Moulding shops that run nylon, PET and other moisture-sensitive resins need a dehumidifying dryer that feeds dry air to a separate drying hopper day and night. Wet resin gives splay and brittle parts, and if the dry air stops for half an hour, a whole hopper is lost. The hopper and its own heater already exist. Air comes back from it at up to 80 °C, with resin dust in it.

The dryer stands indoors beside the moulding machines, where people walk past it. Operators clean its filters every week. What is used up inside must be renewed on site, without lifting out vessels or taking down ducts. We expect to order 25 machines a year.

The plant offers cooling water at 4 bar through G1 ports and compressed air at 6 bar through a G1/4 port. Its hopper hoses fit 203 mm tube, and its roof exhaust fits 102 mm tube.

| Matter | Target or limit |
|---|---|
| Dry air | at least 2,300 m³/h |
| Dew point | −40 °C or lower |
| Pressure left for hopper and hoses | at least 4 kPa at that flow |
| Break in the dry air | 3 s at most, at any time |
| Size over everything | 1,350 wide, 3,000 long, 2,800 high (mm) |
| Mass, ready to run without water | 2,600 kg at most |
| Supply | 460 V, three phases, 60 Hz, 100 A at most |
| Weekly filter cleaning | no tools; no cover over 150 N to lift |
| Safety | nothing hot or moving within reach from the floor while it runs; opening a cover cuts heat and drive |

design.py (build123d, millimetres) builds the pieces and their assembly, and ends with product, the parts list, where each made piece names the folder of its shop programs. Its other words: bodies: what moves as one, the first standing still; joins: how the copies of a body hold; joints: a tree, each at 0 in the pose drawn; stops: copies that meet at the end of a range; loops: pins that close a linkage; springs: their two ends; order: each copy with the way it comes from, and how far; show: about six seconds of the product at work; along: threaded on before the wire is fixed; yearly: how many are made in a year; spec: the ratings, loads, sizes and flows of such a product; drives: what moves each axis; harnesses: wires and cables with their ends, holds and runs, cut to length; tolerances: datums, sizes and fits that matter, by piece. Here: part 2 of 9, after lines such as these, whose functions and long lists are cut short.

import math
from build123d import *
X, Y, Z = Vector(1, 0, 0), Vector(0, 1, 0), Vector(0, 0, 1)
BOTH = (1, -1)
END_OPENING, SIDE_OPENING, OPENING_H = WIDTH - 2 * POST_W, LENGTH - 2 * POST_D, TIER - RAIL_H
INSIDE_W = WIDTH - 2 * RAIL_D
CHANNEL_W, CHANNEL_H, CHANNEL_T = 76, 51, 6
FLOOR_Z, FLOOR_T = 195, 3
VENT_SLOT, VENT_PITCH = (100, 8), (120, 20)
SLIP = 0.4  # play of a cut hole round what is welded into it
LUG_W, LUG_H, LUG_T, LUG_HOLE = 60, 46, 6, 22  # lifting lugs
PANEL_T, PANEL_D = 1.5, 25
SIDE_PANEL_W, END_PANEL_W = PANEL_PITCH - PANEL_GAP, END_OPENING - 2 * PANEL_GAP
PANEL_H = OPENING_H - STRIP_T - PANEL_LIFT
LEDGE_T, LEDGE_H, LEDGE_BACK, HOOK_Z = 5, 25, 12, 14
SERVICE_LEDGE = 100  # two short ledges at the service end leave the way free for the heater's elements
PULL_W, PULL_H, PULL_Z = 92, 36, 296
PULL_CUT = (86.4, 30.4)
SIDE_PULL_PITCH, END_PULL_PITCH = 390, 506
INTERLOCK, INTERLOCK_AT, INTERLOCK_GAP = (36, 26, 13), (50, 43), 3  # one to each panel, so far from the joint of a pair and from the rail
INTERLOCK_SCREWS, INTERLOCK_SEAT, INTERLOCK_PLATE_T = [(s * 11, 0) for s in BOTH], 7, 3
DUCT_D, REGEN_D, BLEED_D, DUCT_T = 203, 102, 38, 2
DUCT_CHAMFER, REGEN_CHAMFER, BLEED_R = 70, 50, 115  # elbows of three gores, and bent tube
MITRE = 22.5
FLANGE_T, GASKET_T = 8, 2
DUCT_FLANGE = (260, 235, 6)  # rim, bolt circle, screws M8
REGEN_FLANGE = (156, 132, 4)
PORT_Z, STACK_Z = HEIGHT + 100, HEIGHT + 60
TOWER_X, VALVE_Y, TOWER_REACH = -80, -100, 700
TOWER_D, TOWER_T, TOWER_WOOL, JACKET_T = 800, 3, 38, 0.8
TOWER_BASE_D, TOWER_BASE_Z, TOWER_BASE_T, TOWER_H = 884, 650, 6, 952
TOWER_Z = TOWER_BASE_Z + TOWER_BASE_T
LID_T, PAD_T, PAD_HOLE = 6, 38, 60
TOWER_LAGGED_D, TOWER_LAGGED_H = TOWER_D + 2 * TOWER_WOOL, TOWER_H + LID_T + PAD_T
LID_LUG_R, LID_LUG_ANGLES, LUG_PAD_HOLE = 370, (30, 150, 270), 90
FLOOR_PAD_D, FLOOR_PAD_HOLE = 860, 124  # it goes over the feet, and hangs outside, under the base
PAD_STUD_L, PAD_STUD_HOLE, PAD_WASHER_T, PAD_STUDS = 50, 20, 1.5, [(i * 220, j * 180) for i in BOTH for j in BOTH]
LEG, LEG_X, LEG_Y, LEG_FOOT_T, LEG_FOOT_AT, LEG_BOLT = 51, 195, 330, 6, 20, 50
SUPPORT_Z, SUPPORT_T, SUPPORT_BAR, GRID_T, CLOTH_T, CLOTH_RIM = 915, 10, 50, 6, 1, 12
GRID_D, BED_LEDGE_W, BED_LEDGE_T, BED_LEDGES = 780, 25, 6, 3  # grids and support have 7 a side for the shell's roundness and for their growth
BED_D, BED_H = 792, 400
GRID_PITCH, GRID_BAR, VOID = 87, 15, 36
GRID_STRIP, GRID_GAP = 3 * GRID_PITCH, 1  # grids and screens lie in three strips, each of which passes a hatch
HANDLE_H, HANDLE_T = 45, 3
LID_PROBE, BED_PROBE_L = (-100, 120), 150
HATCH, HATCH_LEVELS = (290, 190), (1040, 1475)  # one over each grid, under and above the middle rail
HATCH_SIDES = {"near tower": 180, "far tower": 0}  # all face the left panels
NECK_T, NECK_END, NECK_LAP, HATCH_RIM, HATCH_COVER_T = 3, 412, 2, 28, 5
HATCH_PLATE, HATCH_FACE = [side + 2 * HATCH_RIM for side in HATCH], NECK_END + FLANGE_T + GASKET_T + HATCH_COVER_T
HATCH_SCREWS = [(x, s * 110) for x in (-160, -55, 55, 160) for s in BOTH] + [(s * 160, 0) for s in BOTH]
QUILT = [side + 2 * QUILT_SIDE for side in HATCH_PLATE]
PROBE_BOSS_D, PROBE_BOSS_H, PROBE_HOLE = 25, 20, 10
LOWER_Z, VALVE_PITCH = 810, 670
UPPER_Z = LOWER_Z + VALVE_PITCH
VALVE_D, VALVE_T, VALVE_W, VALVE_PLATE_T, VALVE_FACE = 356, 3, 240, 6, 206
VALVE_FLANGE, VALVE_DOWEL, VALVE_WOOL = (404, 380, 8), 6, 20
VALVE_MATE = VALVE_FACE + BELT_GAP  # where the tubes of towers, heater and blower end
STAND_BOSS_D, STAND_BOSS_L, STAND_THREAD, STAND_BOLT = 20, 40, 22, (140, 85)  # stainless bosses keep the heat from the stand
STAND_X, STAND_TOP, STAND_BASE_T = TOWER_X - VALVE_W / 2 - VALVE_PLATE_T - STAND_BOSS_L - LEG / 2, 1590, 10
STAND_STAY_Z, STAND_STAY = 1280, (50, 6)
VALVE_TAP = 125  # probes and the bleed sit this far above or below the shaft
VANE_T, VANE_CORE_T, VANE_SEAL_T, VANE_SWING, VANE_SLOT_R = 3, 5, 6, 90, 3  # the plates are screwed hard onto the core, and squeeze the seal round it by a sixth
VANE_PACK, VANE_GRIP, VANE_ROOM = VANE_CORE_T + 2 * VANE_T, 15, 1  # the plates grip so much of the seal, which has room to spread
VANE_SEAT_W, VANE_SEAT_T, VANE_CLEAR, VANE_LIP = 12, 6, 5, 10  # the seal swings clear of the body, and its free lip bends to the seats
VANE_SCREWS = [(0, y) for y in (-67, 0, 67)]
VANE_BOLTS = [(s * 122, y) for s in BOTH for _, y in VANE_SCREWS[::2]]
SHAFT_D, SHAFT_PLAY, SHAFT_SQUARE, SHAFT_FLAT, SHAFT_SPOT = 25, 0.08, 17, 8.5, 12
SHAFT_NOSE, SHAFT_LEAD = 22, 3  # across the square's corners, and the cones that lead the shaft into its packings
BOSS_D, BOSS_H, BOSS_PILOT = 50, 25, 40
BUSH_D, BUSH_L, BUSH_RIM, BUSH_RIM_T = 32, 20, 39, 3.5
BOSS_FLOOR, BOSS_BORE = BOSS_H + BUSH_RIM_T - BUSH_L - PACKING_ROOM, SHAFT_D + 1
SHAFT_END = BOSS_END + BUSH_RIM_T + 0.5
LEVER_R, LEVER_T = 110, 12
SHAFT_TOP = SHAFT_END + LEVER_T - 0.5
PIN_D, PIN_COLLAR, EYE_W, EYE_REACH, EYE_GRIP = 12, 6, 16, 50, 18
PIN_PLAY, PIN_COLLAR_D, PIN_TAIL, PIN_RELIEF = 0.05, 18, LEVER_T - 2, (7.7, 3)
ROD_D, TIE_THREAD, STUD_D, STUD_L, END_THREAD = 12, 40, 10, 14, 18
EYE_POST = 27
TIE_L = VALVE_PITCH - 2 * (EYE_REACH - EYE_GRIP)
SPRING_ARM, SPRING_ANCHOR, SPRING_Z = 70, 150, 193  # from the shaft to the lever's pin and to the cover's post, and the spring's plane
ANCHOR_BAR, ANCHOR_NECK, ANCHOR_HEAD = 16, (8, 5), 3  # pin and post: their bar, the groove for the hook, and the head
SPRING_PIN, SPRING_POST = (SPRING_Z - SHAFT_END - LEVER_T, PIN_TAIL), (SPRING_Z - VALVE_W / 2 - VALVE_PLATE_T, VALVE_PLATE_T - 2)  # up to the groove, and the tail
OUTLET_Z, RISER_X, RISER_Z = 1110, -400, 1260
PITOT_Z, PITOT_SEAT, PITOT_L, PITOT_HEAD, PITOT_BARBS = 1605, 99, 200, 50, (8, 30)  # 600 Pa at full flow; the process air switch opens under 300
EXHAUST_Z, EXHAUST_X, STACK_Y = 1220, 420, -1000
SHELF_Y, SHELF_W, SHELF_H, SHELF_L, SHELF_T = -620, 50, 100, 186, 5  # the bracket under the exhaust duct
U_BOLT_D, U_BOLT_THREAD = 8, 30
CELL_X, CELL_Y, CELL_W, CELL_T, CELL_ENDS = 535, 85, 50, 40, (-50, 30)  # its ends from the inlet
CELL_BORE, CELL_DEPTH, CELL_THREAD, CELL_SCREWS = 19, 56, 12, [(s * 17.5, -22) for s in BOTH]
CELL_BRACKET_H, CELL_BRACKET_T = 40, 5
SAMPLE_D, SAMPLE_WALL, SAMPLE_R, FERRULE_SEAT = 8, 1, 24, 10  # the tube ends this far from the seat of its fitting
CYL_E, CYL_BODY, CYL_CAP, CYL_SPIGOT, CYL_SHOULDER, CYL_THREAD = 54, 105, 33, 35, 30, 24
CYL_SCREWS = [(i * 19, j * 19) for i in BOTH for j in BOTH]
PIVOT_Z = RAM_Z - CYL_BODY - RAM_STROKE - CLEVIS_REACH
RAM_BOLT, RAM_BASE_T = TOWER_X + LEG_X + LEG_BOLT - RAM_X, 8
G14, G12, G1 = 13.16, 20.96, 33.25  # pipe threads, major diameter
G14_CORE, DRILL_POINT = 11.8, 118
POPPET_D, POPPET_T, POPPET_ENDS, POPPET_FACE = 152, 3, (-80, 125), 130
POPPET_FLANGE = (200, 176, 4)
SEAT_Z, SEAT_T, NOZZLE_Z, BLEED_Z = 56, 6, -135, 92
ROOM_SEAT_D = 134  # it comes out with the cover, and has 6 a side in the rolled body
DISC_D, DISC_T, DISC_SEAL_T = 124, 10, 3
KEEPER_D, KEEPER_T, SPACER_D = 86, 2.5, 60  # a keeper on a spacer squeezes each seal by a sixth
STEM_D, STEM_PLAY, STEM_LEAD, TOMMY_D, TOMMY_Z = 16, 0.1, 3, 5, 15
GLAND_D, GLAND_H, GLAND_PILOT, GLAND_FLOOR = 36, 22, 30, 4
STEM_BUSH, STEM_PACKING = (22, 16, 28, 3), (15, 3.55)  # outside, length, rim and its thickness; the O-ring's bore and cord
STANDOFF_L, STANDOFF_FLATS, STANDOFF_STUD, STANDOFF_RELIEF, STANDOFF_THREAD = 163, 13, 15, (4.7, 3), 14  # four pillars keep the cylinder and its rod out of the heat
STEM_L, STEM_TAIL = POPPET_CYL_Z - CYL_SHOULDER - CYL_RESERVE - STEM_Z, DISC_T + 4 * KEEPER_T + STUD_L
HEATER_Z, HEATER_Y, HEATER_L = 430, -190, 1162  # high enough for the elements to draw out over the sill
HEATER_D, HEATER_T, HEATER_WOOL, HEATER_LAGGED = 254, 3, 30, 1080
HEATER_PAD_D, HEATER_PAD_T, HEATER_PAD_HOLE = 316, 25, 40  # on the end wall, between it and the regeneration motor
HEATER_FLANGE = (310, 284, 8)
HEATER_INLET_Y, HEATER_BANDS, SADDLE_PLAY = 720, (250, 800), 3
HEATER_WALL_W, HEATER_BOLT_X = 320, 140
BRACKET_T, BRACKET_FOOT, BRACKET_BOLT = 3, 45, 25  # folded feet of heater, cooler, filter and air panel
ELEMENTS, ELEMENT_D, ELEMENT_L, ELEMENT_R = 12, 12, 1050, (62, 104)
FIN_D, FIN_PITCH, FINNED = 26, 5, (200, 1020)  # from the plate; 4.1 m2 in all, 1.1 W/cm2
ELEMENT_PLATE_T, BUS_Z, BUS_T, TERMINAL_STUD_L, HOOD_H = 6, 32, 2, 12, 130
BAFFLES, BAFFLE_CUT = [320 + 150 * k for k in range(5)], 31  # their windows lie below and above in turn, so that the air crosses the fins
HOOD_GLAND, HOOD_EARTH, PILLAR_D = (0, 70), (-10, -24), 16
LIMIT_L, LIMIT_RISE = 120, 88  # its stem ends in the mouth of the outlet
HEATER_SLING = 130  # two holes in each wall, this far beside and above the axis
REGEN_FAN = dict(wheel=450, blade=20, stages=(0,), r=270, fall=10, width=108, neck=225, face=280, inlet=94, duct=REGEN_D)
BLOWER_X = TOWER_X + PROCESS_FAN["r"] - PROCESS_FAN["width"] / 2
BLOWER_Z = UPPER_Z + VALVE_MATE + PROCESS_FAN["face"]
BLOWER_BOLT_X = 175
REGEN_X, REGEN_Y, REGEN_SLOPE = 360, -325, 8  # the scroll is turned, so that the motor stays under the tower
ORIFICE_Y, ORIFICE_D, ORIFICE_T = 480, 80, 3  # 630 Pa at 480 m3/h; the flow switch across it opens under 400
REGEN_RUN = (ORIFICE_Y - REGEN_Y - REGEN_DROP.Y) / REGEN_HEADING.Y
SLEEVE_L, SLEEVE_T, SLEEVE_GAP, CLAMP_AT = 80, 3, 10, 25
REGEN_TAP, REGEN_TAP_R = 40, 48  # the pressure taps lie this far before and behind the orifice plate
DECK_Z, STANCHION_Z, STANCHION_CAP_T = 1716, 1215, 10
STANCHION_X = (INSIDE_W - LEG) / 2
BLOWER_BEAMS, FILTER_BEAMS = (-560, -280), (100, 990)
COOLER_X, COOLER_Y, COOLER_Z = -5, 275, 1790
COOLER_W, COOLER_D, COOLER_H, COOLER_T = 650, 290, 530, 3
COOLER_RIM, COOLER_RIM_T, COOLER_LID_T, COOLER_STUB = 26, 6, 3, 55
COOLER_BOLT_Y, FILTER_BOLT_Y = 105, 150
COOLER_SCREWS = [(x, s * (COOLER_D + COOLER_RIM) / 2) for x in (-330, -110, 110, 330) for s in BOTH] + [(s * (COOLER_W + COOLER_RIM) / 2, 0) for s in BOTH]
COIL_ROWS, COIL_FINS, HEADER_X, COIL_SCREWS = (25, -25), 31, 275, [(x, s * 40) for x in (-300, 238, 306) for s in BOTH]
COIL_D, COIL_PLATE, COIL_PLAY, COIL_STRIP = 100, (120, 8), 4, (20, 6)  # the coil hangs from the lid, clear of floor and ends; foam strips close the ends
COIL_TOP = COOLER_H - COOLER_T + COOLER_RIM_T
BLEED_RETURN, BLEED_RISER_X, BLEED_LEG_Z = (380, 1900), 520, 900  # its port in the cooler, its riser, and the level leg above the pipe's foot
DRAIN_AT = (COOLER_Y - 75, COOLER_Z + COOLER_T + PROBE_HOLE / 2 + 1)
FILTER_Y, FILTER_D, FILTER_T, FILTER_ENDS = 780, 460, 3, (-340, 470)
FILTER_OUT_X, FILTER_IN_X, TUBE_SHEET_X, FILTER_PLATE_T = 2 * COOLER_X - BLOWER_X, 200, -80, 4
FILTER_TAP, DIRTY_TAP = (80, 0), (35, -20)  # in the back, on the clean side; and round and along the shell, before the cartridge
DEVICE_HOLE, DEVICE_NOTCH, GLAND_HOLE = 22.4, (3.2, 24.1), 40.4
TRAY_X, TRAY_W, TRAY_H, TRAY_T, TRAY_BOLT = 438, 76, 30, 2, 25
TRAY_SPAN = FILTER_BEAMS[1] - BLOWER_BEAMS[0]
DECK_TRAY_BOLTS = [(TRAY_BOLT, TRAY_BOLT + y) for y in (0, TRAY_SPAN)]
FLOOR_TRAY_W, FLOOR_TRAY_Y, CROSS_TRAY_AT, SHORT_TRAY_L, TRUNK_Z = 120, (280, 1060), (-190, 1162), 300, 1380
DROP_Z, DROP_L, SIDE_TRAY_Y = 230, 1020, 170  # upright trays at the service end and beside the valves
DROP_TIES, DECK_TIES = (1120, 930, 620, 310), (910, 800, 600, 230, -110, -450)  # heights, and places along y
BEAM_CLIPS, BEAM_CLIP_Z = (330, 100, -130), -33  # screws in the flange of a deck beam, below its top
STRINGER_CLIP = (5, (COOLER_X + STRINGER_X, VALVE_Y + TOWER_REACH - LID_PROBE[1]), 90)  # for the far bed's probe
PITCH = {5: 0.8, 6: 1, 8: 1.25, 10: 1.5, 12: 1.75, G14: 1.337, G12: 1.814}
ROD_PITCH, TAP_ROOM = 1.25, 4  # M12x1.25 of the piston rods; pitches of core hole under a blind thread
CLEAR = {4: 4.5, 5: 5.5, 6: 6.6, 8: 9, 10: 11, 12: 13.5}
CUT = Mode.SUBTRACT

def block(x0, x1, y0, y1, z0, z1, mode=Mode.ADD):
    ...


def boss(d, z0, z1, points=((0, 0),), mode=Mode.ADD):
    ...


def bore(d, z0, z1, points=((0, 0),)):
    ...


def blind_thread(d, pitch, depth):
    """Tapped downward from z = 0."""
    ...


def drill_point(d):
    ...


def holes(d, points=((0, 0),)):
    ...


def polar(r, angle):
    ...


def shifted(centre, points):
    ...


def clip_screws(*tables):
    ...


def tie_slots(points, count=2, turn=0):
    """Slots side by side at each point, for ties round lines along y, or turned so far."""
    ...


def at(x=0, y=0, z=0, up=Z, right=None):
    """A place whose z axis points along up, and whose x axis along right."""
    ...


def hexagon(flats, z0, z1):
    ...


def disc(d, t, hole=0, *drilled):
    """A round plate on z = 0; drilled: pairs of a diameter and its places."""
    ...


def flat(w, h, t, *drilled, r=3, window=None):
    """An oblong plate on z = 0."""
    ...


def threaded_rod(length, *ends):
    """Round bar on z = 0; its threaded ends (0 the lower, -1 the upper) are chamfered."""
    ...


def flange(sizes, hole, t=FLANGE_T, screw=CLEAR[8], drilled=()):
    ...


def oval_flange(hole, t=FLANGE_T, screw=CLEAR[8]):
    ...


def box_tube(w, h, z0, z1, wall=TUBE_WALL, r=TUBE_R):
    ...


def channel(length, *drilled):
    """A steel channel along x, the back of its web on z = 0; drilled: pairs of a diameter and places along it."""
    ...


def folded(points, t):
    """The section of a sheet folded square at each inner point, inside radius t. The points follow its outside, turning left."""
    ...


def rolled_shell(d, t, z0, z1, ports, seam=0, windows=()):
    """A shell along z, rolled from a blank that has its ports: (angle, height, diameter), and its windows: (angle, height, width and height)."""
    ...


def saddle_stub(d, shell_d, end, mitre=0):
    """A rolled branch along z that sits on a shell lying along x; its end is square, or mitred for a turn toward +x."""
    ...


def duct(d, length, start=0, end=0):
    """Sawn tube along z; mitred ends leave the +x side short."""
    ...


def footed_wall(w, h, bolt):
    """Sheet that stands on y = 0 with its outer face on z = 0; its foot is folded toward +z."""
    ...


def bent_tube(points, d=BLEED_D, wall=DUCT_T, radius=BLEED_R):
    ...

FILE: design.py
def ledge(opening):
    with BuildPart() as bar:
        block(0.5 - opening / 2, opening / 2 - 0.5, -LEDGE_T / 2, LEDGE_T / 2, 0, LEDGE_H)
    return bar.part


def make_side_ledge():
    return ledge(SIDE_OPENING)


def make_end_ledge():
    return ledge(END_OPENING)


def make_service_ledge():
    return ledge(SERVICE_LEDGE + 1)


def interlock_plate(switches):
    """It stands on y = 0 and carries a switch at each of those places along x."""
    w, h = 2 * max(switches) + INTERLOCK[0] + 10, INTERLOCK_AT[1] + INTERLOCK[1] / 2
    with BuildPart() as plate:
        with BuildSketch():
            Rectangle(w, h, align=(Align.CENTER, Align.MIN))
            fillet(vertices().group_by(Axis.Y)[-1], 5)
            for x in switches:
                holes(5, shifted((x, INTERLOCK_AT[1]), INTERLOCK_SCREWS))
        extrude(amount=INTERLOCK_PLATE_T)
    return plate.part


def make_interlock_plate():
    return interlock_plate([s * INTERLOCK_AT[0] for s in BOTH])


def make_end_interlock_plate():
    return interlock_plate([0])


def panel(w, pull_pitch, vented=False):
    """A lift-off panel that stands on z = 0, its face on y = 0. Hooks on its side flanges drop over the ledge and draw it home."""
    shoulder = PANEL_H - 3 * PANEL_T
    with BuildPart() as sheet:
        extrude(folded([(-w / 2, PANEL_D), (-w / 2, 0), (w / 2, 0), (w / 2, PANEL_D)], PANEL_T), shoulder, dir=Z)
        extrude(Plane.YZ * folded([(PANEL_D, PANEL_H), (0, PANEL_H), (0, shoulder)], PANEL_T), w / 2 - 3 * PANEL_T, both=True)
        with BuildSketch(Plane.YZ):
            front, back = LEDGE_BACK - LEDGE_T / 2 - SLIP, LEDGE_BACK + LEDGE_T / 2 + SLIP
            Polygon((front, 0), (PANEL_D, 0), (PANEL_D, HOOK_Z), (back + 6, HOOK_Z), (back, LEDGE_H + 1), (front, LEDGE_H + 1), align=None)
        extrude(amount=w, both=True, mode=CUT)
        with BuildSketch(Plane.XZ):
            with Locations(*[(s * pull_pitch / 2, PULL_Z) for s in BOTH]):
                Rectangle(*PULL_CUT)
            if vented:
                with Locations((0, 2 * PULL_Z)), GridLocations(*VENT_PITCH, 6, 10):
                    SlotOverall(*VENT_SLOT)
        extrude(amount=-PANEL_T, mode=CUT)
    return sheet.part


def make_side_panel():
    return panel(SIDE_PANEL_W, SIDE_PULL_PITCH)


def make_end_panel():
    return panel(END_PANEL_W, END_PULL_PITCH)


def make_service_panel():
    return panel(END_PANEL_W, END_PULL_PITCH, vented=True)


def make_stanchion():
    return box_tube(LEG, LEG, 0, DECK_Z - CHANNEL_T - STANCHION_CAP_T - STANCHION_Z)


def make_stanchion_cap():
    return flat(LEG - 3, LEG - 3, STANCHION_CAP_T, (12, [(0, 0)]), r=8)


def make_deck_beam():
    bolts = [x for s in BOTH for x in (s * STANCHION_X, BLOWER_X + s * BLOWER_BOLT_X)]
    screws = [(x, BEAM_CLIP_Z) for x in BEAM_CLIPS]
    with BuildPart() as beam:
        add(channel(INSIDE_W - 2, (CLEAR[12], bolts), (8, [TRAY_X + TRAY_BOLT])))
        with Locations(at(0, -CHANNEL_W / 2, 0, -Y)):
            bore(5, -CHANNEL_T, 0, screws)
    return beam.part


def make_deck_stringer():
    middle = sum(FILTER_BEAMS) / 2
    bolts = [y - middle for s in BOTH for y in (COOLER_Y + s * COOLER_BOLT_Y, FILTER_Y + s * FILTER_BOLT_Y)]
    return channel(FILTER_BEAMS[1] - FILTER_BEAMS[0] - CHANNEL_W, (8, bolts), (5, [y - middle for _, y in clip_screws([STRINGER_CLIP])]))


def tray(length, width=TRAY_W, ties=(), hole=0, screws=()):
    """It runs from y = 0 with its back on z = 0; ties pass through slots in its back."""
    with BuildPart() as trough:
        extrude(Plane.XZ * folded([(-width / 2, TRAY_H), (-width / 2, 0), (width / 2, 0), (width / 2, TRAY_H)], TRAY_T), length, dir=Y)
        if ties:
            with BuildSketch():
                tie_slots([(0, y) for y in ties], 4)
            extrude(amount=TRAY_T, mode=CUT)
        if screws:
            bore(hole, 0, TRAY_T, screws)
    return trough.part


def make_deck_tray():
    return tray(TRAY_SPAN + 2 * TRAY_BOLT, ties=[y - BLOWER_BEAMS[0] + TRAY_BOLT for y in DECK_TIES], hole=CLEAR[10], screws=DECK_TRAY_BOLTS)


def make_floor_tray():
    return tray(FLOOR_TRAY_Y[1] - FLOOR_TRAY_Y[0], FLOOR_TRAY_W)


def make_short_tray():
    return tray(SHORT_TRAY_L)


def make_drop_tray():
    return tray(DROP_L, ties=[z - DROP_Z for z in DROP_TIES])


def make_stand_base():
    """It reaches over two floor channels."""
    return flat(LEG + 10, 2 * (VALVE_Y - REGEN_Y) + CHANNEL_W, STAND_BASE_T, r=5)


def make_stand_post():
    """Wide holes let each diverter be lined up with its ducts."""
    foot = FLOOR_Z + STAND_BASE_T
    with BuildPart() as post:
        add(box_tube(LEG, LEG, 0, STAND_TOP - foot))
        with Locations(at(up=X)):
            bore(CLEAR[10], -LEG, LEG, [(0, z + s * STAND_BOLT[1] - foot) for z in (LOWER_Z, UPPER_Z) for s in BOTH])
    return post.part


def make_stand_stay():
    with BuildPart() as bar:
        block(0, INSIDE_W / 2 + STAND_X - LEG / 2, -STAND_STAY[1] / 2, STAND_STAY[1] / 2, -STAND_STAY[0] / 2, STAND_STAY[0] / 2)
    return bar.part


def make_duct_bracket():
    """Its back is welded on along x = 0; the duct lies on the shelf, whose underside is z = 0."""
    middle = INSIDE_W / 2 - EXHAUST_X
    with BuildPart() as bracket:
        extrude(Plane.XZ * folded([(0, SHELF_H), (0, 0), (SHELF_L, 0)], SHELF_T), SHELF_W / 2, both=True)
        bore(CLEAR[10], 0, SHELF_T, [(middle + s * (REGEN_D + U_BOLT_D) / 2, 0) for s in BOTH])
    return bracket.part


def make_lifting_lug():
    """It is welded on along y = 0."""
    eye = LUG_H / 2 + 1
    with BuildPart() as lug:
        with BuildSketch():
            Trapezoid(LUG_W, LUG_H, 75, align=(Align.CENTER, Align.MIN))
            fillet(vertices().group_by(Axis.Y)[-1], 15)
            holes(LUG_HOLE, [(0, eye)])
        extrude(amount=LUG_T / 2, both=True)
    return lug.part


# Ducts and flanges. A tube ends one wall short of its flange's face, for the weld.


def make_duct_flange():
    return flange(DUCT_FLANGE, DUCT_D + SLIP)


def make_tapped_duct_flange():
    return flange(DUCT_FLANGE, DUCT_D + SLIP, screw=8)


def make_duct_gasket():
    return flange(DUCT_FLANGE, DUCT_D, GASKET_T)


def make_regen_flange():
    return flange(REGEN_FLANGE, REGEN_D + SLIP)


def make_tapped_regen_flange():
    return flange(REGEN_FLANGE, REGEN_D + SLIP, screw=8)


def make_regen_gasket():
    return flange(REGEN_FLANGE, REGEN_D, GASKET_T)


def make_bleed_flange():
    return oval_flange(BLEED_D + SLIP)


def make_tapped_bleed_flange():
    return oval_flange(BLEED_D + SLIP, screw=8)


def make_bleed_gasket():
    return oval_flange(BLEED_D, GASKET_T)


def make_sensor_flange():
    return oval_flange(G14)  # G1/4 port


def make_outlet_gore():
    return duct(DUCT_D, DUCT_CHAMFER * math.sqrt(2), MITRE, MITRE)


def make_outlet_run():
    return duct(DUCT_D, TOWER_X - RISER_X - 2 * DUCT_CHAMFER, MITRE, -MITRE)


def make_outlet_neck():
    return duct(DUCT_D, RISER_Z - DUCT_T - OUTLET_Z - DUCT_CHAMFER, MITRE)


PITOT_UP = PITOT_Z - RISER_Z - GASKET_T - DUCT_T


def make_outlet_riser():
    """Its top takes an 8 inch tube coupling; the boss of the pitot tube is set into its +y side."""
    with BuildPart() as tube:
        add(duct(DUCT_D, PORT_Z - RISER_Z - GASKET_T - DUCT_T))
        with Locations(at(0, 0, PITOT_UP, Y)):
            bore(PROBE_BOSS_D + SLIP, 0, DUCT_D)
    return tube.part


def make_exhaust_gore():
    return duct(REGEN_D, REGEN_CHAMFER * math.sqrt(2), MITRE, MITRE)


EXHAUST_LEG = EXHAUST_X - POPPET_FACE - GASKET_T - DUCT_T - TOWER_X - REGEN_CHAMFER
EXHAUST_RUN = VALVE_Y + NOZZLE_Z - GASKET_T - DUCT_T - STACK_Y - REGEN_CHAMFER


def make_exhaust_leg():
    return duct(REGEN_D, EXHAUST_LEG, MITRE)


def make_exhaust_run():
    return duct(REGEN_D, EXHAUST_RUN, 0, MITRE)


def make_exhaust_stack():
    return duct(REGEN_D, STACK_Z - EXHAUST_Z - REGEN_CHAMFER, MITRE)  # its top takes a 4 inch tube coupling


def tapped_duct(length, mitre=0):
    """It starts at the orifice plate; the boss of a pressure tap is set into its -y side."""
    with BuildPart() as tube:
        add(duct(REGEN_D, length, mitre))
        with Locations(at(0, 0, REGEN_TAP, -Y)):
            bore(PROBE_BOSS_D + SLIP, 0, REGEN_D)
    return tube.part


def make_regen_duct():
    return tapped_duct(REGEN_RUN - REGEN_FAN["face"] - SLEEVE_GAP, REGEN_SLOPE)


def make_orifice_duct():
    return tapped_duct(HEATER_INLET_Y + NOZZLE_Z - GASKET_T - DUCT_T - ORIFICE_Y - ORIFICE_T)


def make_orifice_plate():
    return disc(REGEN_D + 8, ORIFICE_T, ORIFICE_D)


def bleed_supply_run():
    """From the blower side of the upper diverter to the exhaust poppet valve."""
    x = EXHAUST_X - TOWER_X - VALVE_W / 2 - VALVE_PLATE_T - FLANGE_T - GASKET_T - DUCT_T
    z = EXHAUST_Z + POPPET_FACE + GASKET_T + DUCT_T - UPPER_Z - VALVE_TAP
    return [(0, 0, 0), (100, 0, 0), (x, BLEED_Z, 0), (x, BLEED_Z, z)]


def make_bleed_supply_pipe():
    return bent_tube(bleed_supply_run())


def bleed_return_run():
    """From the inlet poppet valve up to the inlet side of the cooler; the level leg between its two risers takes up their growth."""
    x, y = BLEED_RISER_X - REGEN_X, BLEED_RETURN[0] - HEATER_INLET_Y - BLEED_Z
    z = BLEED_RETURN[1] - HEATER_Z - POPPET_FACE - GASKET_T - DUCT_T
    end = COOLER_X + COOLER_W / 2 + FLANGE_T + GASKET_T + DUCT_T - REGEN_X
    return [(0, 0, 0), (0, 0, BLEED_LEG_Z), (x, y, BLEED_LEG_Z), (x, y, z), (end, y, z)]


def make_bleed_return_pipe():
    return bent_tube(bleed_return_run())


# Towers; their ports face +y.

TOWER_PORTS = [(90, z - TOWER_Z, DUCT_D) for z in (LOWER_Z, UPPER_Z)]
LONG_SEAM = 270  # seams lie opposite the air ports
TOWER_FEET = [(i * (LEG_X + LEG_FOOT_AT), j * LEG_Y) for i in BOTH for j in BOTH]
LID_LUGS = [polar(LID_LUG_R, angle) for angle in LID_LUG_ANGLES]
BED_HOLES = [(i * GRID_PITCH, j * GRID_PITCH) for i in range(-4, 5) for j in range(-4, 5) if math.hypot(i, j) * GRID_PITCH < (BED_D - VOID) / 2 - GRID_BAR]


def make_tower_leg():
    return box_tube(LEG, LEG, 0, TOWER_BASE_Z - FLOOR_Z - LEG_FOOT_T)


def make_tower_foot():
    with BuildPart() as foot:
        with BuildSketch():
            with Locations((LEG_FOOT_AT, 0)):
                RectangleRounded(104, 64, 5)
            holes(CLEAR[12], [(LEG_BOLT, 0)])
        extrude(amount=LEG_FOOT_T)
    return foot.part


def make_tower_base():
    return disc(TOWER_BASE_D, TOWER_BASE_T)


def hatch_windows(tower, size, play):
    return [(HATCH_SIDES[tower], z - TOWER_Z, [side + play for side in size]) for z in HATCH_LEVELS]


def tower_shell(tower):
    """The two towers are mirror images."""
    return rolled_shell(TOWER_D, TOWER_T, 0, TOWER_H, [(a, z, d - 3 * DUCT_T) for a, z, d in TOWER_PORTS], LONG_SEAM, hatch_windows(tower, HATCH, -2 * NECK_LAP))


def make_tower_shell():
    return tower_shell("near tower")


def make_far_tower_shell():
    return tower_shell("far tower")


def make_tower_port():
    return saddle_stub(DUCT_D, TOWER_D, TOWER_REACH - VALVE_MATE)


def make_hatch_sill():
    """The top or bottom of a hatch's neck. The tower's axis is z, the hatch faces +y."""
    with BuildPart() as sill:
        with BuildSketch():
            Rectangle(HATCH[0] + 2 * NECK_T, NECK_END, align=(Align.CENTER, Align.MIN))
            holes(TOWER_D)
        extrude(amount=NECK_T)
    return sill.part


JAMB_D = NECK_END - math.sqrt(TOWER_D ** 2 - HATCH[0] ** 2) / 2


def make_hatch_jamb():
    with BuildPart() as jamb:
        block(0, JAMB_D, -HATCH[1] / 2, HATCH[1] / 2, 0, NECK_T)
    return jamb.part


def make_hatch_frame():
    return flat(*HATCH_PLATE, FLANGE_T, (8, HATCH_SCREWS), window=HATCH)


def make_hatch_gasket():
    return flat(*HATCH_PLATE, GASKET_T, (CLEAR[8], HATCH_SCREWS), window=HATCH)


def make_hatch_cover():
    return flat(*HATCH_PLATE, HATCH_COVER_T, (CLEAR[8], HATCH_SCREWS))


def make_tower_lid():
    return disc(TOWER_D + 8, LID_T, 0, (PROBE_HOLE, [LID_PROBE]))


def make_tower_floor_pad():
    return disc(FLOOR_PAD_D, PAD_T, 0, (FLOOR_PAD_HOLE, TOWER_FEET), (PAD_STUD_HOLE, PAD_STUDS))

def make_tower_lid_pad():
    return disc(TOWER_LAGGED_D, PAD_T, 0, (PAD_HOLE, [LID_PROBE]), (LUG_PAD_HOLE, LID_LUGS))


def make_bed_ledge():
    """One of the arcs that are set against the shell, whatever its true size."""
    with BuildPart() as arc:
        with BuildSketch(Plane.XZ):
            with Locations((TOWER_D / 2 - TOWER_T, 0)):
                Rectangle(BED_LEDGE_W, BED_LEDGE_T, align=(Align.MAX, Align.MIN))
        revolve(revolution_arc=360 / BED_LEDGES - 1)
    return arc.part


def make_bed_support():
    """Two of its bars lie under the joints between the grid's strips."""
    with BuildPart() as support:
        with BuildSketch():
            with PolarLocations(GRID_STRIP / 2, 4):
                Rectangle(SUPPORT_BAR, GRID_D)
            Circle(GRID_D / 2 - 1, mode=Mode.INTERSECT)
        extrude(amount=SUPPORT_T)
        add(disc(GRID_D, SUPPORT_T, GRID_D - 2 * BED_LEDGE_W))
    return support.part


def keep_strip(side, gap=0):
    """Trims a grid or a screen to its middle strip, which lies along x, or to the strip on its +y side."""
    edges = ((GRID_STRIP + gap) / 2, TOWER_D) if side else ((gap - GRID_STRIP) / 2, (GRID_STRIP - gap) / 2)
    block(-TOWER_D, TOWER_D, *edges, 0, CLOTH_RIM, Mode.INTERSECT)


def grid_strip(side):
    with BuildPart() as grid:
        boss(GRID_D, 0, GRID_T)
        with BuildSketch():
            with Locations(*BED_HOLES):
                RectangleRounded(GRID_PITCH - GRID_BAR, GRID_PITCH - GRID_BAR, GRID_T)
            Circle(GRID_D / 2 - GRID_BAR, mode=Mode.INTERSECT)
        extrude(amount=GRID_T, mode=CUT)
        keep_strip(side, GRID_GAP)
    return grid.part


def make_bed_grid():
    return grid_strip(False)


def make_side_grid():
    return grid_strip(True)


def make_grid_handle():
    """Its legs stand on two bars of a grid, at z = 0."""
    half = (GRID_PITCH + HANDLE_T) / 2
    with BuildPart() as handle:
        extrude(Plane.XZ * folded([(half, 0), (half, HANDLE_H), (-half, HANDLE_H), (-half, 0)], HANDLE_T), GRID_BAR / 2, both=True)
    return handle.part


def lagging(d, t, length, ports):
    """A wrap of thickness t round a shell of diameter d, cut out at its ports: (angle, height, diameter)."""
    with BuildPart() as wrap:
        add(disc(d + 2 * t, length, d))
        for angle, z, size in ports:
            with Locations(at(0, 0, z, X.rotate(Axis.Z, angle))):
                bore(size + 2, 0, d)
    return wrap.part


def jacket(d, length, ports, windows=()):
    """Thin sheet round a wrap of diameter d."""
    return rolled_shell(d + 2 * JACKET_T, JACKET_T, 0, length, [(a, z, size + 2) for a, z, size in ports], LONG_SEAM, windows)


def make_tower_jacket():
    return jacket(TOWER_LAGGED_D, TOWER_LAGGED_H, TOWER_PORTS, hatch_windows("near tower", QUILT, 2))


def make_far_tower_jacket():
    return jacket(TOWER_LAGGED_D, TOWER_LAGGED_H, TOWER_PORTS, hatch_windows("far tower", QUILT, 2))


def make_probe_boss():
    return disc(PROBE_BOSS_D, PROBE_BOSS_H, G14)  # G1/4 port


# Diverter valves: the shaft lies along z, the 4 inch port faces -y.

VALVE_BORE, VALVE_SEAM = VALVE_D - 2 * VALVE_T, 225
BACK_PROBES, COVER_PROBES = [[(x, s * VALVE_TAP) for s in BOTH] for x in (0, -70)]
VALVE_DOWELS = [(s * VALVE_FLANGE[1] / 2, 0) for s in BOTH]
STAND_BOLTS = [(i * STAND_BOLT[0], j * STAND_BOLT[1]) for i in BOTH for j in BOTH]
VALVE_LUGS, VANE_SEAL_W = (45, 135), VALVE_W - 2 * VANE_CLEAR
VANE_WINDOW = [side - 2 * (VANE_SEAT_W + VANE_LIP + VANE_GRIP) for side in (VALVE_BORE, VALVE_W)]


def make_diverter_shell():
    ports = [(a, 0, DUCT_D - 4 * DUCT_T) for a in (0, 90, 180)] + [(270, 0, REGEN_D - 3 * DUCT_T)]
    return rolled_shell(VALVE_D, VALVE_T, -VALVE_W / 2, VALVE_W / 2 - GASKET_T, ports, VALVE_SEAM)


def make_diverter_port():
    return saddle_stub(DUCT_D, VALVE_D, VALVE_FACE - DUCT_T)


def make_diverter_hot_port():
    return saddle_stub(REGEN_D, VALVE_D, VALVE_FACE - DUCT_T)


def make_diverter_outlet_port():
    return saddle_stub(DUCT_D, VALVE_D, OUTLET_Z - DUCT_CHAMFER - LOWER_Z, MITRE)


def make_diverter_exhaust_port():
    return saddle_stub(REGEN_D, VALVE_D, UPPER_Z - EXHAUST_Z - REGEN_CHAMFER, MITRE)


def make_diverter_back():
    return disc(VALVE_D + 8, VALVE_PLATE_T, BOSS_PILOT + SLIP, (PROBE_HOLE, BACK_PROBES))


def make_stand_boss():
    with BuildPart() as spacer:
        boss(STAND_BOSS_D, 0, STAND_BOSS_L)
        with Locations((0, 0, STAND_BOSS_L)):
            blind_thread(8, PITCH[8], STAND_THREAD)
    return spacer.part


def make_diverter_ring():
    return flange(VALVE_FLANGE, VALVE_D + SLIP, screw=8, drilled=[(VALVE_DOWEL, VALVE_DOWELS)])


def make_diverter_gasket():
    """Its spokes seal the seats to the cover."""
    with BuildPart() as gasket:
        with BuildSketch():
            for s in BOTH:
                Rectangle(VALVE_D, VANE_SEAL_T + 2 * VANE_SEAT_T + 3, rotation=s * VANE_SWING / 2)
            Circle(BOSS_D / 2)
            holes(BOSS_BORE)
        extrude(amount=GASKET_T)
        add(flange(VALVE_FLANGE, VALVE_BORE, GASKET_T, drilled=[(CLEAR[6], VALVE_DOWELS)]))
    return gasket.part


def make_diverter_cover():
    drilled = [(BLEED_D - 2 * DUCT_T, [(0, VALVE_TAP)]), (PIN_D + SLIP, [(-SPRING_ANCHOR, 0)]), (PROBE_HOLE, COVER_PROBES), (VALVE_DOWEL, VALVE_DOWELS)]
    return flange(VALVE_FLANGE, BOSS_PILOT + SLIP, VALVE_PLATE_T, drilled=drilled)


def make_vane_seat():
    """A flat frame on which one wing of the vane closes. The shaft lies along y; the frame runs from it along the back, the shell and the cover."""
    reach, half = math.sqrt((VALVE_BORE / 2) ** 2 - (VANE_SEAL_T / 2 + VANE_SEAT_T) ** 2), VANE_SEAT_T / 2
    with BuildPart() as seat:
        block(BOSS_BORE / 2, reach, -VALVE_W / 2, VALVE_W / 2 - GASKET_T, -half, half)
        with BuildSketch():
            RectangleRounded(VALVE_BORE - 2 * VANE_SEAT_W, VALVE_W - 2 * VANE_SEAT_W, 5)
        extrude(amount=half, both=True, mode=CUT)
    return seat.part


def make_bearing_boss():
    with BuildPart() as hub:
        boss(BOSS_D, 0, BOSS_H)
        boss(BOSS_PILOT, -VALVE_PLATE_T, 0)
        bore(BUSH_D, BOSS_FLOOR, BOSS_H)  # H7 seat of the flanged bush and the packing
        bore(BOSS_BORE, -VALVE_PLATE_T, BOSS_FLOOR)
        chamfer(hub.edges().group_by(Axis.Z)[-1], 0.5)
    return hub.part


def make_vane_shaft():
    """The vane passes through its slot; the lever sits on an ISO 5211 square of 17."""
    r, nose = (SHAFT_D - SHAFT_PLAY) / 2, SHAFT_NOSE / 2
    with BuildPart() as shaft:
        with BuildSketch(Plane.XZ):
            Polygon((0, -SHAFT_END), (nose, -SHAFT_END), (r, SHAFT_LEAD - SHAFT_END), (r, SHAFT_END - SHAFT_LEAD), (nose, SHAFT_END), (0, SHAFT_END), align=None)
        revolve()
        with BuildSketch(Plane.XY.offset(SHAFT_END)):
            Rectangle(SHAFT_SQUARE, SHAFT_SQUARE)
            Circle(nose, mode=Mode.INTERSECT)
        extrude(amount=SHAFT_TOP - SHAFT_END)
        with BuildSketch(Plane.YZ):
            RectangleRounded(VANE_PACK, VANE_SEAL_W, VANE_SLOT_R)
        extrude(amount=SHAFT_D, both=True, mode=CUT)
        with Locations(at(up=Y)):
            bore(6, -SHAFT_D, 0, VANE_SCREWS)
            bore(CLEAR[6], 0, SHAFT_D, VANE_SCREWS)
            bore(SHAFT_SPOT, SHAFT_FLAT, SHAFT_D, VANE_SCREWS)
        with Locations(at(0, 0, SHAFT_TOP), at(0, 0, -SHAFT_END, -Z)):
            blind_thread(8, PITCH[8], END_THREAD)
    return shaft.part


def make_vane_plate():
    """Its tongues fill the ends of the shaft's slot."""
    inset = 2 * (VANE_SEAT_W + VANE_LIP)
    with BuildPart() as plate:
        with BuildSketch():
            RectangleRounded(VALVE_BORE - inset, VALVE_W - inset, 5)
            Rectangle(SHAFT_NOSE, VANE_SEAL_W - 2 * VANE_SLOT_R - 1)
            holes(CLEAR[6], VANE_SCREWS + VANE_BOLTS)
        extrude(amount=VANE_T)
    return plate.part


def make_vane_core():
    w, h = (side - 2 * VANE_ROOM for side in VANE_WINDOW)
    return flat(w, h, VANE_CORE_T, (CLEAR[6], VANE_SCREWS + VANE_BOLTS), (100, [(s * 68, 0) for s in BOTH]))


def make_vane_seal():
    """A frame round the core. It rubs on nothing, and closes flat on the seats, which it overlaps by 7."""
    return flat(VALVE_BORE - 2 * VANE_CLEAR, VANE_SEAL_W, VANE_SEAL_T, window=VANE_WINDOW)


def make_hot_vane_seal():
    return make_vane_seal()


def make_vane_lever():
    with BuildPart() as lever:
        with BuildSketch():
            with Locations((LEVER_R / 2, 0)):
                SlotCenterToCenter(LEVER_R, 46)
            Rectangle(SHAFT_SQUARE + 0.1, SHAFT_SQUARE + 0.1, mode=CUT)
            holes(PIN_D + SLIP, [(LEVER_R, 0), (SPRING_ARM, 0)])
        extrude(amount=LEVER_T)
    return lever.part


def pin_shoulder(eyes):
    return PIN_COLLAR + eyes * EYE_W + 0.2


def crank_pin(eyes):
    shoulder = pin_shoulder(eyes)
    with BuildPart() as pin:
        boss(PIN_D, -PIN_TAIL, 0)
        boss(PIN_COLLAR_D, 0, PIN_COLLAR)
        boss(PIN_D - PIN_PLAY, PIN_COLLAR, shoulder)
        chamfer(pin.edges().group_by(Axis.Z)[-1], 0.3)
        boss(PIN_RELIEF[0], shoulder, shoulder + PIN_RELIEF[1])
        boss(STUD_D, shoulder + PIN_RELIEF[1], shoulder + STUD_L)
        chamfer(pin.edges().group_by(Axis.Z)[-1], 1)
    return pin.part


def make_long_crank_pin():
    return crank_pin(2)


def make_short_crank_pin():
    return crank_pin(1)


def spring_anchor(reach, tail):
    """Its tail is welded into a plate; the spring's hook lies in the groove."""
    neck, width = ANCHOR_NECK
    with BuildPart() as anchor:
        boss(PIN_D, -tail, 0)
        boss(ANCHOR_BAR, 0, reach - width / 2)
        boss(neck, reach - width / 2, reach + width / 2)
        boss(ANCHOR_BAR, reach + width / 2, reach + width / 2 + ANCHOR_HEAD)
        chamfer(anchor.edges().group_by(Axis.Z)[-1], 1)
    return anchor.part


def make_spring_pin():
    return spring_anchor(*SPRING_PIN)


def make_spring_post():
    return spring_anchor(*SPRING_POST)


def make_tie_rod():
    return threaded_rod(TIE_L, 0, -1)


def make_cylinder_base():
    return flat(2 * RAM_BOLT + 40, 70, RAM_BASE_T, (CLEAR[12], [(s * RAM_BOLT, 0) for s in BOTH]), r=5)


def make_cylinder_post():
    """The eye for an ISO 15552 rear clevis of size 40; the pin lies along x through the origin."""
    with BuildPart() as post:
        block(-EYE_POST / 2, EYE_POST / 2, -EYE_POST / 2, EYE_POST / 2, FLOOR_Z + RAM_BASE_T - PIVOT_Z, 13)
        with Locations(at(up=X)):
            bore(PIN_D, -EYE_POST, EYE_POST)
    return post.part


# Dew point cell: the sensor stands in its top, the inlet faces -y.


def make_sample_cell():
    bottom, top = CELL_ENDS
    with BuildPart() as cell:
        block(-CELL_T / 2, CELL_T / 2, -CELL_W / 2, CELL_W / 2, bottom, top)
        bore(CELL_BORE, top - CELL_DEPTH, top)
        with Locations(at(0, 0, top - CELL_DEPTH, -Z)):
            Cone(CELL_BORE / 2, 0, drill_point(CELL_BORE), align=(Align.CENTER, Align.CENTER, Align.MIN), mode=CUT)
        bore(G12, top - CELL_THREAD, top)  # G1/2 port
        for face, depth in ((at(0, 0, bottom, -Z), -bottom), (at(0, -CELL_W / 2, 0, -Y), CELL_W / 2)):
            with Locations(face):
                bore(G14_CORE, -depth, 0)
                bore(G14, -CELL_THREAD, 0)  # G1/4 ports
        with Locations(at(up=X)):
            bore(CLEAR[6], -CELL_T, CELL_T, CELL_SCREWS)
    return cell.part


def make_cell_bracket():
    """The cell's axis lies on x = 0; the edge at +x is welded to the side tray."""
    root = SIDE_TRAY_Y - TRAY_W / 2 - CELL_Y
    with BuildPart() as bracket:
        with BuildSketch():
            with Locations((root, CELL_SCREWS[0][1])):
                Rectangle(root + CELL_W / 2 + 5, CELL_BRACKET_H, align=(Align.MAX, Align.CENTER))
            fillet(vertices().group_by(Axis.X)[0], 5)
            holes(6, CELL_SCREWS)
        extrude(amount=CELL_BRACKET_T)
    return bracket.part


def sample_run():
    """From the fitting on the lower diverter's cover to that of the cell."""
    x = CELL_X - TOWER_X - VALVE_W / 2 - VALVE_PLATE_T - 2 * FLANGE_T - GASKET_T - FERRULE_SEAT
    return [(0, 0, 0), (x, 0, 0), (x, CELL_Y - CELL_W / 2 - FERRULE_SEAT - VALVE_Y, 0)]


def make_sample_tube():
    return bent_tube(sample_run(), SAMPLE_D, SAMPLE_WALL, SAMPLE_R)


# Poppet valves: the rod lies along z, the common port faces +x, the bleed port +y, the room port -z.


def make_poppet_body():
    return rolled_shell(POPPET_D, POPPET_T, *POPPET_ENDS, [(0, 0, REGEN_D - 4 * DUCT_T), (90, BLEED_Z, BLEED_D + SLIP)], VALVE_SEAM)


def make_poppet_port():
    return saddle_stub(REGEN_D, POPPET_D, POPPET_FACE - DUCT_T)


def make_poppet_bleed_port():
    return duct(BLEED_D, POPPET_FACE - DUCT_T - POPPET_D / 2 + 2 * POPPET_T)


def make_poppet_ring():
    return flange(POPPET_FLANGE, POPPET_D + SLIP, screw=8)


def make_poppet_gasket():
    return flange(POPPET_FLANGE, POPPET_D - 2 * POPPET_T, GASKET_T)


def make_poppet_head():
    return flange(POPPET_FLANGE, GLAND_PILOT + SLIP, drilled=[(CLEAR[6], CYL_SCREWS)])  # ISO mounting 40


def make_stem_gland():
    with BuildPart() as hub:
        boss(GLAND_D, 0, GLAND_H)
        boss(GLAND_PILOT, -FLANGE_T, 0)
        bore(STEM_BUSH[0], GLAND_FLOOR, GLAND_H)  # H7 seat of the flanged bush and the packing
        bore(STEM_D + 1, -FLANGE_T, GLAND_FLOOR)
        chamfer(hub.edges().group_by(Axis.Z)[-1], 0.5)
    return hub.part


def make_cylinder_pillar():
    with BuildPart() as pillar:
        add(hexagon(STANDOFF_FLATS, 0, STANDOFF_L))
        boss(STANDOFF_RELIEF[0], -STANDOFF_RELIEF[1], 0)
        boss(6, -STANDOFF_STUD, -STANDOFF_RELIEF[1])
        chamfer(pillar.edges().group_by(Axis.Z)[0], 0.6)
        with Locations((0, 0, STANDOFF_L)):
            blind_thread(6, PITCH[6], STANDOFF_THREAD)
    return pillar.part


def make_poppet_cover():
    return flange(POPPET_FLANGE, REGEN_D + SLIP)


def make_poppet_nozzle():
    return duct(REGEN_D, -SEAT_Z - SEAT_T - NOZZLE_Z - DUCT_T)


def make_poppet_seat():
    """The body is drawn round it before its seam is welded."""
    return disc(POPPET_D - 2 * POPPET_T - SLIP, SEAT_T, REGEN_D - 2 * DUCT_T)


def make_room_seat():
    return disc(ROOM_SEAT_D, SEAT_T, REGEN_D - 2 * DUCT_T)


def make_poppet_disc():
    return disc(DISC_D, DISC_T, 10.5)


def make_poppet_seal():
    return disc(DISC_D, DISC_SEAL_T, SPACER_D + 2)  # it has room to spread as its keeper squeezes it


def make_hot_poppet_seal():
    return make_poppet_seal()


def make_seal_spacer():
    return disc(SPACER_D, KEEPER_T, 10.5)


def make_seal_keeper():
    return disc(KEEPER_D, KEEPER_T, 10.5)


def make_poppet_stem():
    r = (STEM_D - STEM_PLAY) / 2
    with BuildPart() as stem:
        with BuildSketch(Plane.XZ):
            Polygon((0, 0), (r, 0), (r, STEM_L - STEM_LEAD), (r - 0.8, STEM_L), (0, STEM_L), align=None)
        revolve()
        boss(STUD_D, -STEM_TAIL, 0)
        chamfer(stem.edges().group_by(Axis.Z)[0], 1)
        with Locations((0, 0, STEM_L)):
            blind_thread(ROD_D, ROD_PITCH, CYL_THREAD + 2)  # rod end M12x1.25
        with Locations(at(0, 0, TOMMY_Z, X)):
            bore(TOMMY_D, -STEM_D, STEM_D)  # for the bar that tightens it on the rod
    return stem.part


# Regeneration heater: it lies along z from its closed end, the outlet faces +y, the inlet -x.

HEATER_PORTS = [(90, VALVE_Y - HEATER_Y, REGEN_D), (180, HEATER_INLET_Y - HEATER_Y, REGEN_D)]
HEATER_CUTOUTS = [(*HEATER_PORTS[0][:2], REGEN_D + 54), HEATER_PORTS[1]]  # the lagging clears the outlet's belt and its clamp
ELEMENT_ANGLES = [k * 360 / ELEMENTS for k in range(ELEMENTS)]
FEED_ANGLE = ELEMENT_ANGLES[ELEMENTS // 3 - 1] / 2  # each phase link is fed by a post in its middle


def make_heater_shell():
    return rolled_shell(HEATER_D, HEATER_T, 0, HEATER_L, [(a, z, d - 3 * DUCT_T) for a, z, d in HEATER_PORTS], LONG_SEAM)


def make_heater_outlet():
    return saddle_stub(REGEN_D, HEATER_D, LOWER_Z - VALVE_MATE - HEATER_Z)


def make_heater_inlet():
    return saddle_stub(REGEN_D, HEATER_D, REGEN_X - POPPET_FACE - GASKET_T - DUCT_T - TOWER_X)


def heater_wall(hole, above):
    rise = HEATER_Z - FLOOR_Z
    with BuildPart() as wall:
        add(footed_wall(HEATER_WALL_W, rise + HEATER_WALL_W / 2, HEATER_BOLT_X))
        fillet(wall.edges().filter_by(Axis.Z).group_by(Axis.Y)[-1], HEATER_WALL_W / 2 - HEATER_SLING)
        bore(hole, 0, BRACKET_T, [(0, rise + above)])
        bore(LUG_HOLE, 0, BRACKET_T, [(s * HEATER_SLING, rise + HEATER_SLING) for s in BOTH])
    return wall.part


def make_heater_end_wall():
    return heater_wall(PROBE_HOLE, LIMIT_RISE)


def make_heater_end_pad():
    return disc(HEATER_PAD_D, HEATER_PAD_T, 0, (HEATER_PAD_HOLE, [(0, LIMIT_RISE)]))


def make_heater_saddle():
    """The shell lies loose in it, and slides as it grows."""
    return heater_wall(HEATER_D + SADDLE_PLAY, SADDLE_PLAY / 2)


def make_heater_jacket():
    return jacket(HEATER_D + 2 * HEATER_WOOL, HEATER_LAGGED, HEATER_CUTOUTS)


def make_heater_ring():
    return flange(HEATER_FLANGE, HEATER_D + SLIP, screw=8)


def make_heater_gasket():
    return flange(HEATER_FLANGE, HEATER_D, GASKET_T)


def make_element_plate():
    return flange(HEATER_FLANGE, 0, ELEMENT_PLATE_T, drilled=[(16.5, [polar(r, a) for r in ELEMENT_R for a in ELEMENT_ANGLES])])


def make_element_baffle():
    """Its window is at -y."""
    with BuildPart() as baffle:
        with BuildSketch():
            Circle(HEATER_D / 2 - HEATER_T - 1.5)
            with Locations((0, -BAFFLE_CUT)):
                Rectangle(HEATER_D, HEATER_D, align=(Align.CENTER, Align.MAX), mode=CUT)
            holes(ROD_D + SLIP)
            holes(FIN_D + 1, [polar(r, a) for r in ELEMENT_R for a in ELEMENT_ANGLES])
        extrude(amount=HEATER_T)
    return baffle.part


def make_baffle_rod():
    return disc(ROD_D, BAFFLES[-1] + 10)


def make_star_link():
    return disc(2 * ELEMENT_R[0] + 16, BUS_T, 2 * ELEMENT_R[0] - 16, (CLEAR[5], [polar(ELEMENT_R[0], a) for a in ELEMENT_ANGLES]))


def make_phase_link():
    angles = ELEMENT_ANGLES[:ELEMENTS // 3]
    with BuildPart() as link:
        with BuildSketch():
            SlotArc(Edge.make_circle(ELEMENT_R[1], start_angle=0, end_angle=angles[-1]), 14)
            holes(CLEAR[5], [polar(ELEMENT_R[1], a) for a in angles])
            holes(CLEAR[6], [polar(ELEMENT_R[1], FEED_ANGLE)])
        extrude(amount=BUS_T, dir=Z)
    return link.part


def make_hood_pillar():
    with BuildPart() as pillar:
        boss(PILLAR_D, 0, HOOD_H)
        with Locations((0, 0, HOOD_H)):
            blind_thread(8, PITCH[8], END_THREAD)
    return pillar.part


def make_hood_shell():
    return disc(HEATER_D + 8, HOOD_H, HEATER_D + 8 - 2 * DUCT_T)


def make_hood_cap():
    return disc(HEATER_D + 8, DUCT_T, CLEAR[8], (GLAND_HOLE, [HOOD_GLAND]))


# Cooler casing and return filter housing


def make_cooler_casing():
    """One of two like halves, which are welded along the middle of the floor."""
    with BuildPart() as casing:
        section = folded([(-COOLER_D / 2, COOLER_H), (-COOLER_D / 2, 0), (0, 0)], COOLER_T)
        extrude(Plane.YZ * section, COOLER_W / 2 - BRACKET_T, both=True)
        with Locations(at(BLOWER_X - COOLER_X, 0, BLOWER_Z - COOLER_Z, -Y)):
            bore(DUCT_D + SLIP, 0, COOLER_D)
    return casing.part


def make_cooler_end():
    return footed_wall(COOLER_D, COOLER_Z + COOLER_H - DECK_Z, COOLER_BOLT_Y)


def make_cooler_bleed_end():
    with BuildPart() as wall:
        add(make_cooler_end())
        bore(BLEED_D - 2 * DUCT_T, 0, BRACKET_T, [(BLEED_RETURN[0] - COOLER_Y, BLEED_RETURN[1] - DECK_Z)])
        bore(PROBE_HOLE, 0, BRACKET_T, [(DRAIN_AT[0] - COOLER_Y, DRAIN_AT[1] - DECK_Z)])
    return wall.part


def make_cooler_port():
    return duct(DUCT_D, COOLER_STUB + COOLER_T)


COOLER_TOP = (COOLER_W + 2 * COOLER_RIM, COOLER_D + 2 * COOLER_RIM)
COOLER_MOUTH = (COOLER_W - 2 * BRACKET_T, COOLER_D - 2 * COOLER_T)
HEADER_HOLES = (44, [(HEADER_X, y) for y in COIL_ROWS])


def make_cooler_rim():
    return flat(*COOLER_TOP, COOLER_RIM_T, (8, COOLER_SCREWS), window=COOLER_MOUTH)


def make_cooler_gasket():
    """Its bridge lies on the coil's top plate, and seals the lid's holes for the headers."""
    with BuildPart() as gasket:
        add(flat(*COOLER_TOP, GASKET_T, (CLEAR[8], COOLER_SCREWS), window=COOLER_MOUTH))
        add(flat(COOLER_W, COIL_PLATE[0], GASKET_T, (CLEAR[8], COIL_SCREWS), HEADER_HOLES, r=1))
    return gasket.part


def make_cooler_lid():
    return flat(*COOLER_TOP, COOLER_LID_T, (CLEAR[8], COOLER_SCREWS + COIL_SCREWS), HEADER_HOLES)


def make_coil_strip():
    return flat(COIL_STRIP[0], COIL_TOP - COIL_PLATE[1] - COIL_PLAY, COIL_STRIP[1], r=1)


def make_filter_shell():
    return rolled_shell(FILTER_D, FILTER_T, *FILTER_ENDS, [(180, FILTER_OUT_X, DUCT_D - 4 * DUCT_T), (90, FILTER_IN_X, DUCT_D - 4 * DUCT_T), (*DIRTY_TAP, PROBE_BOSS_D + SLIP)])


def make_filter_outlet():
    return saddle_stub(DUCT_D, FILTER_D, FILTER_Y - COOLER_Y - COOLER_D / 2 - COOLER_STUB - SLEEVE_GAP)


def make_return_inlet():
    return saddle_stub(DUCT_D, FILTER_D, PORT_Z - BLOWER_Z)  # its top takes an 8 inch tube coupling


def make_filter_back():
    return disc(FILTER_D + 8, FILTER_PLATE_T, 0, (PROBE_HOLE, [FILTER_TAP]))
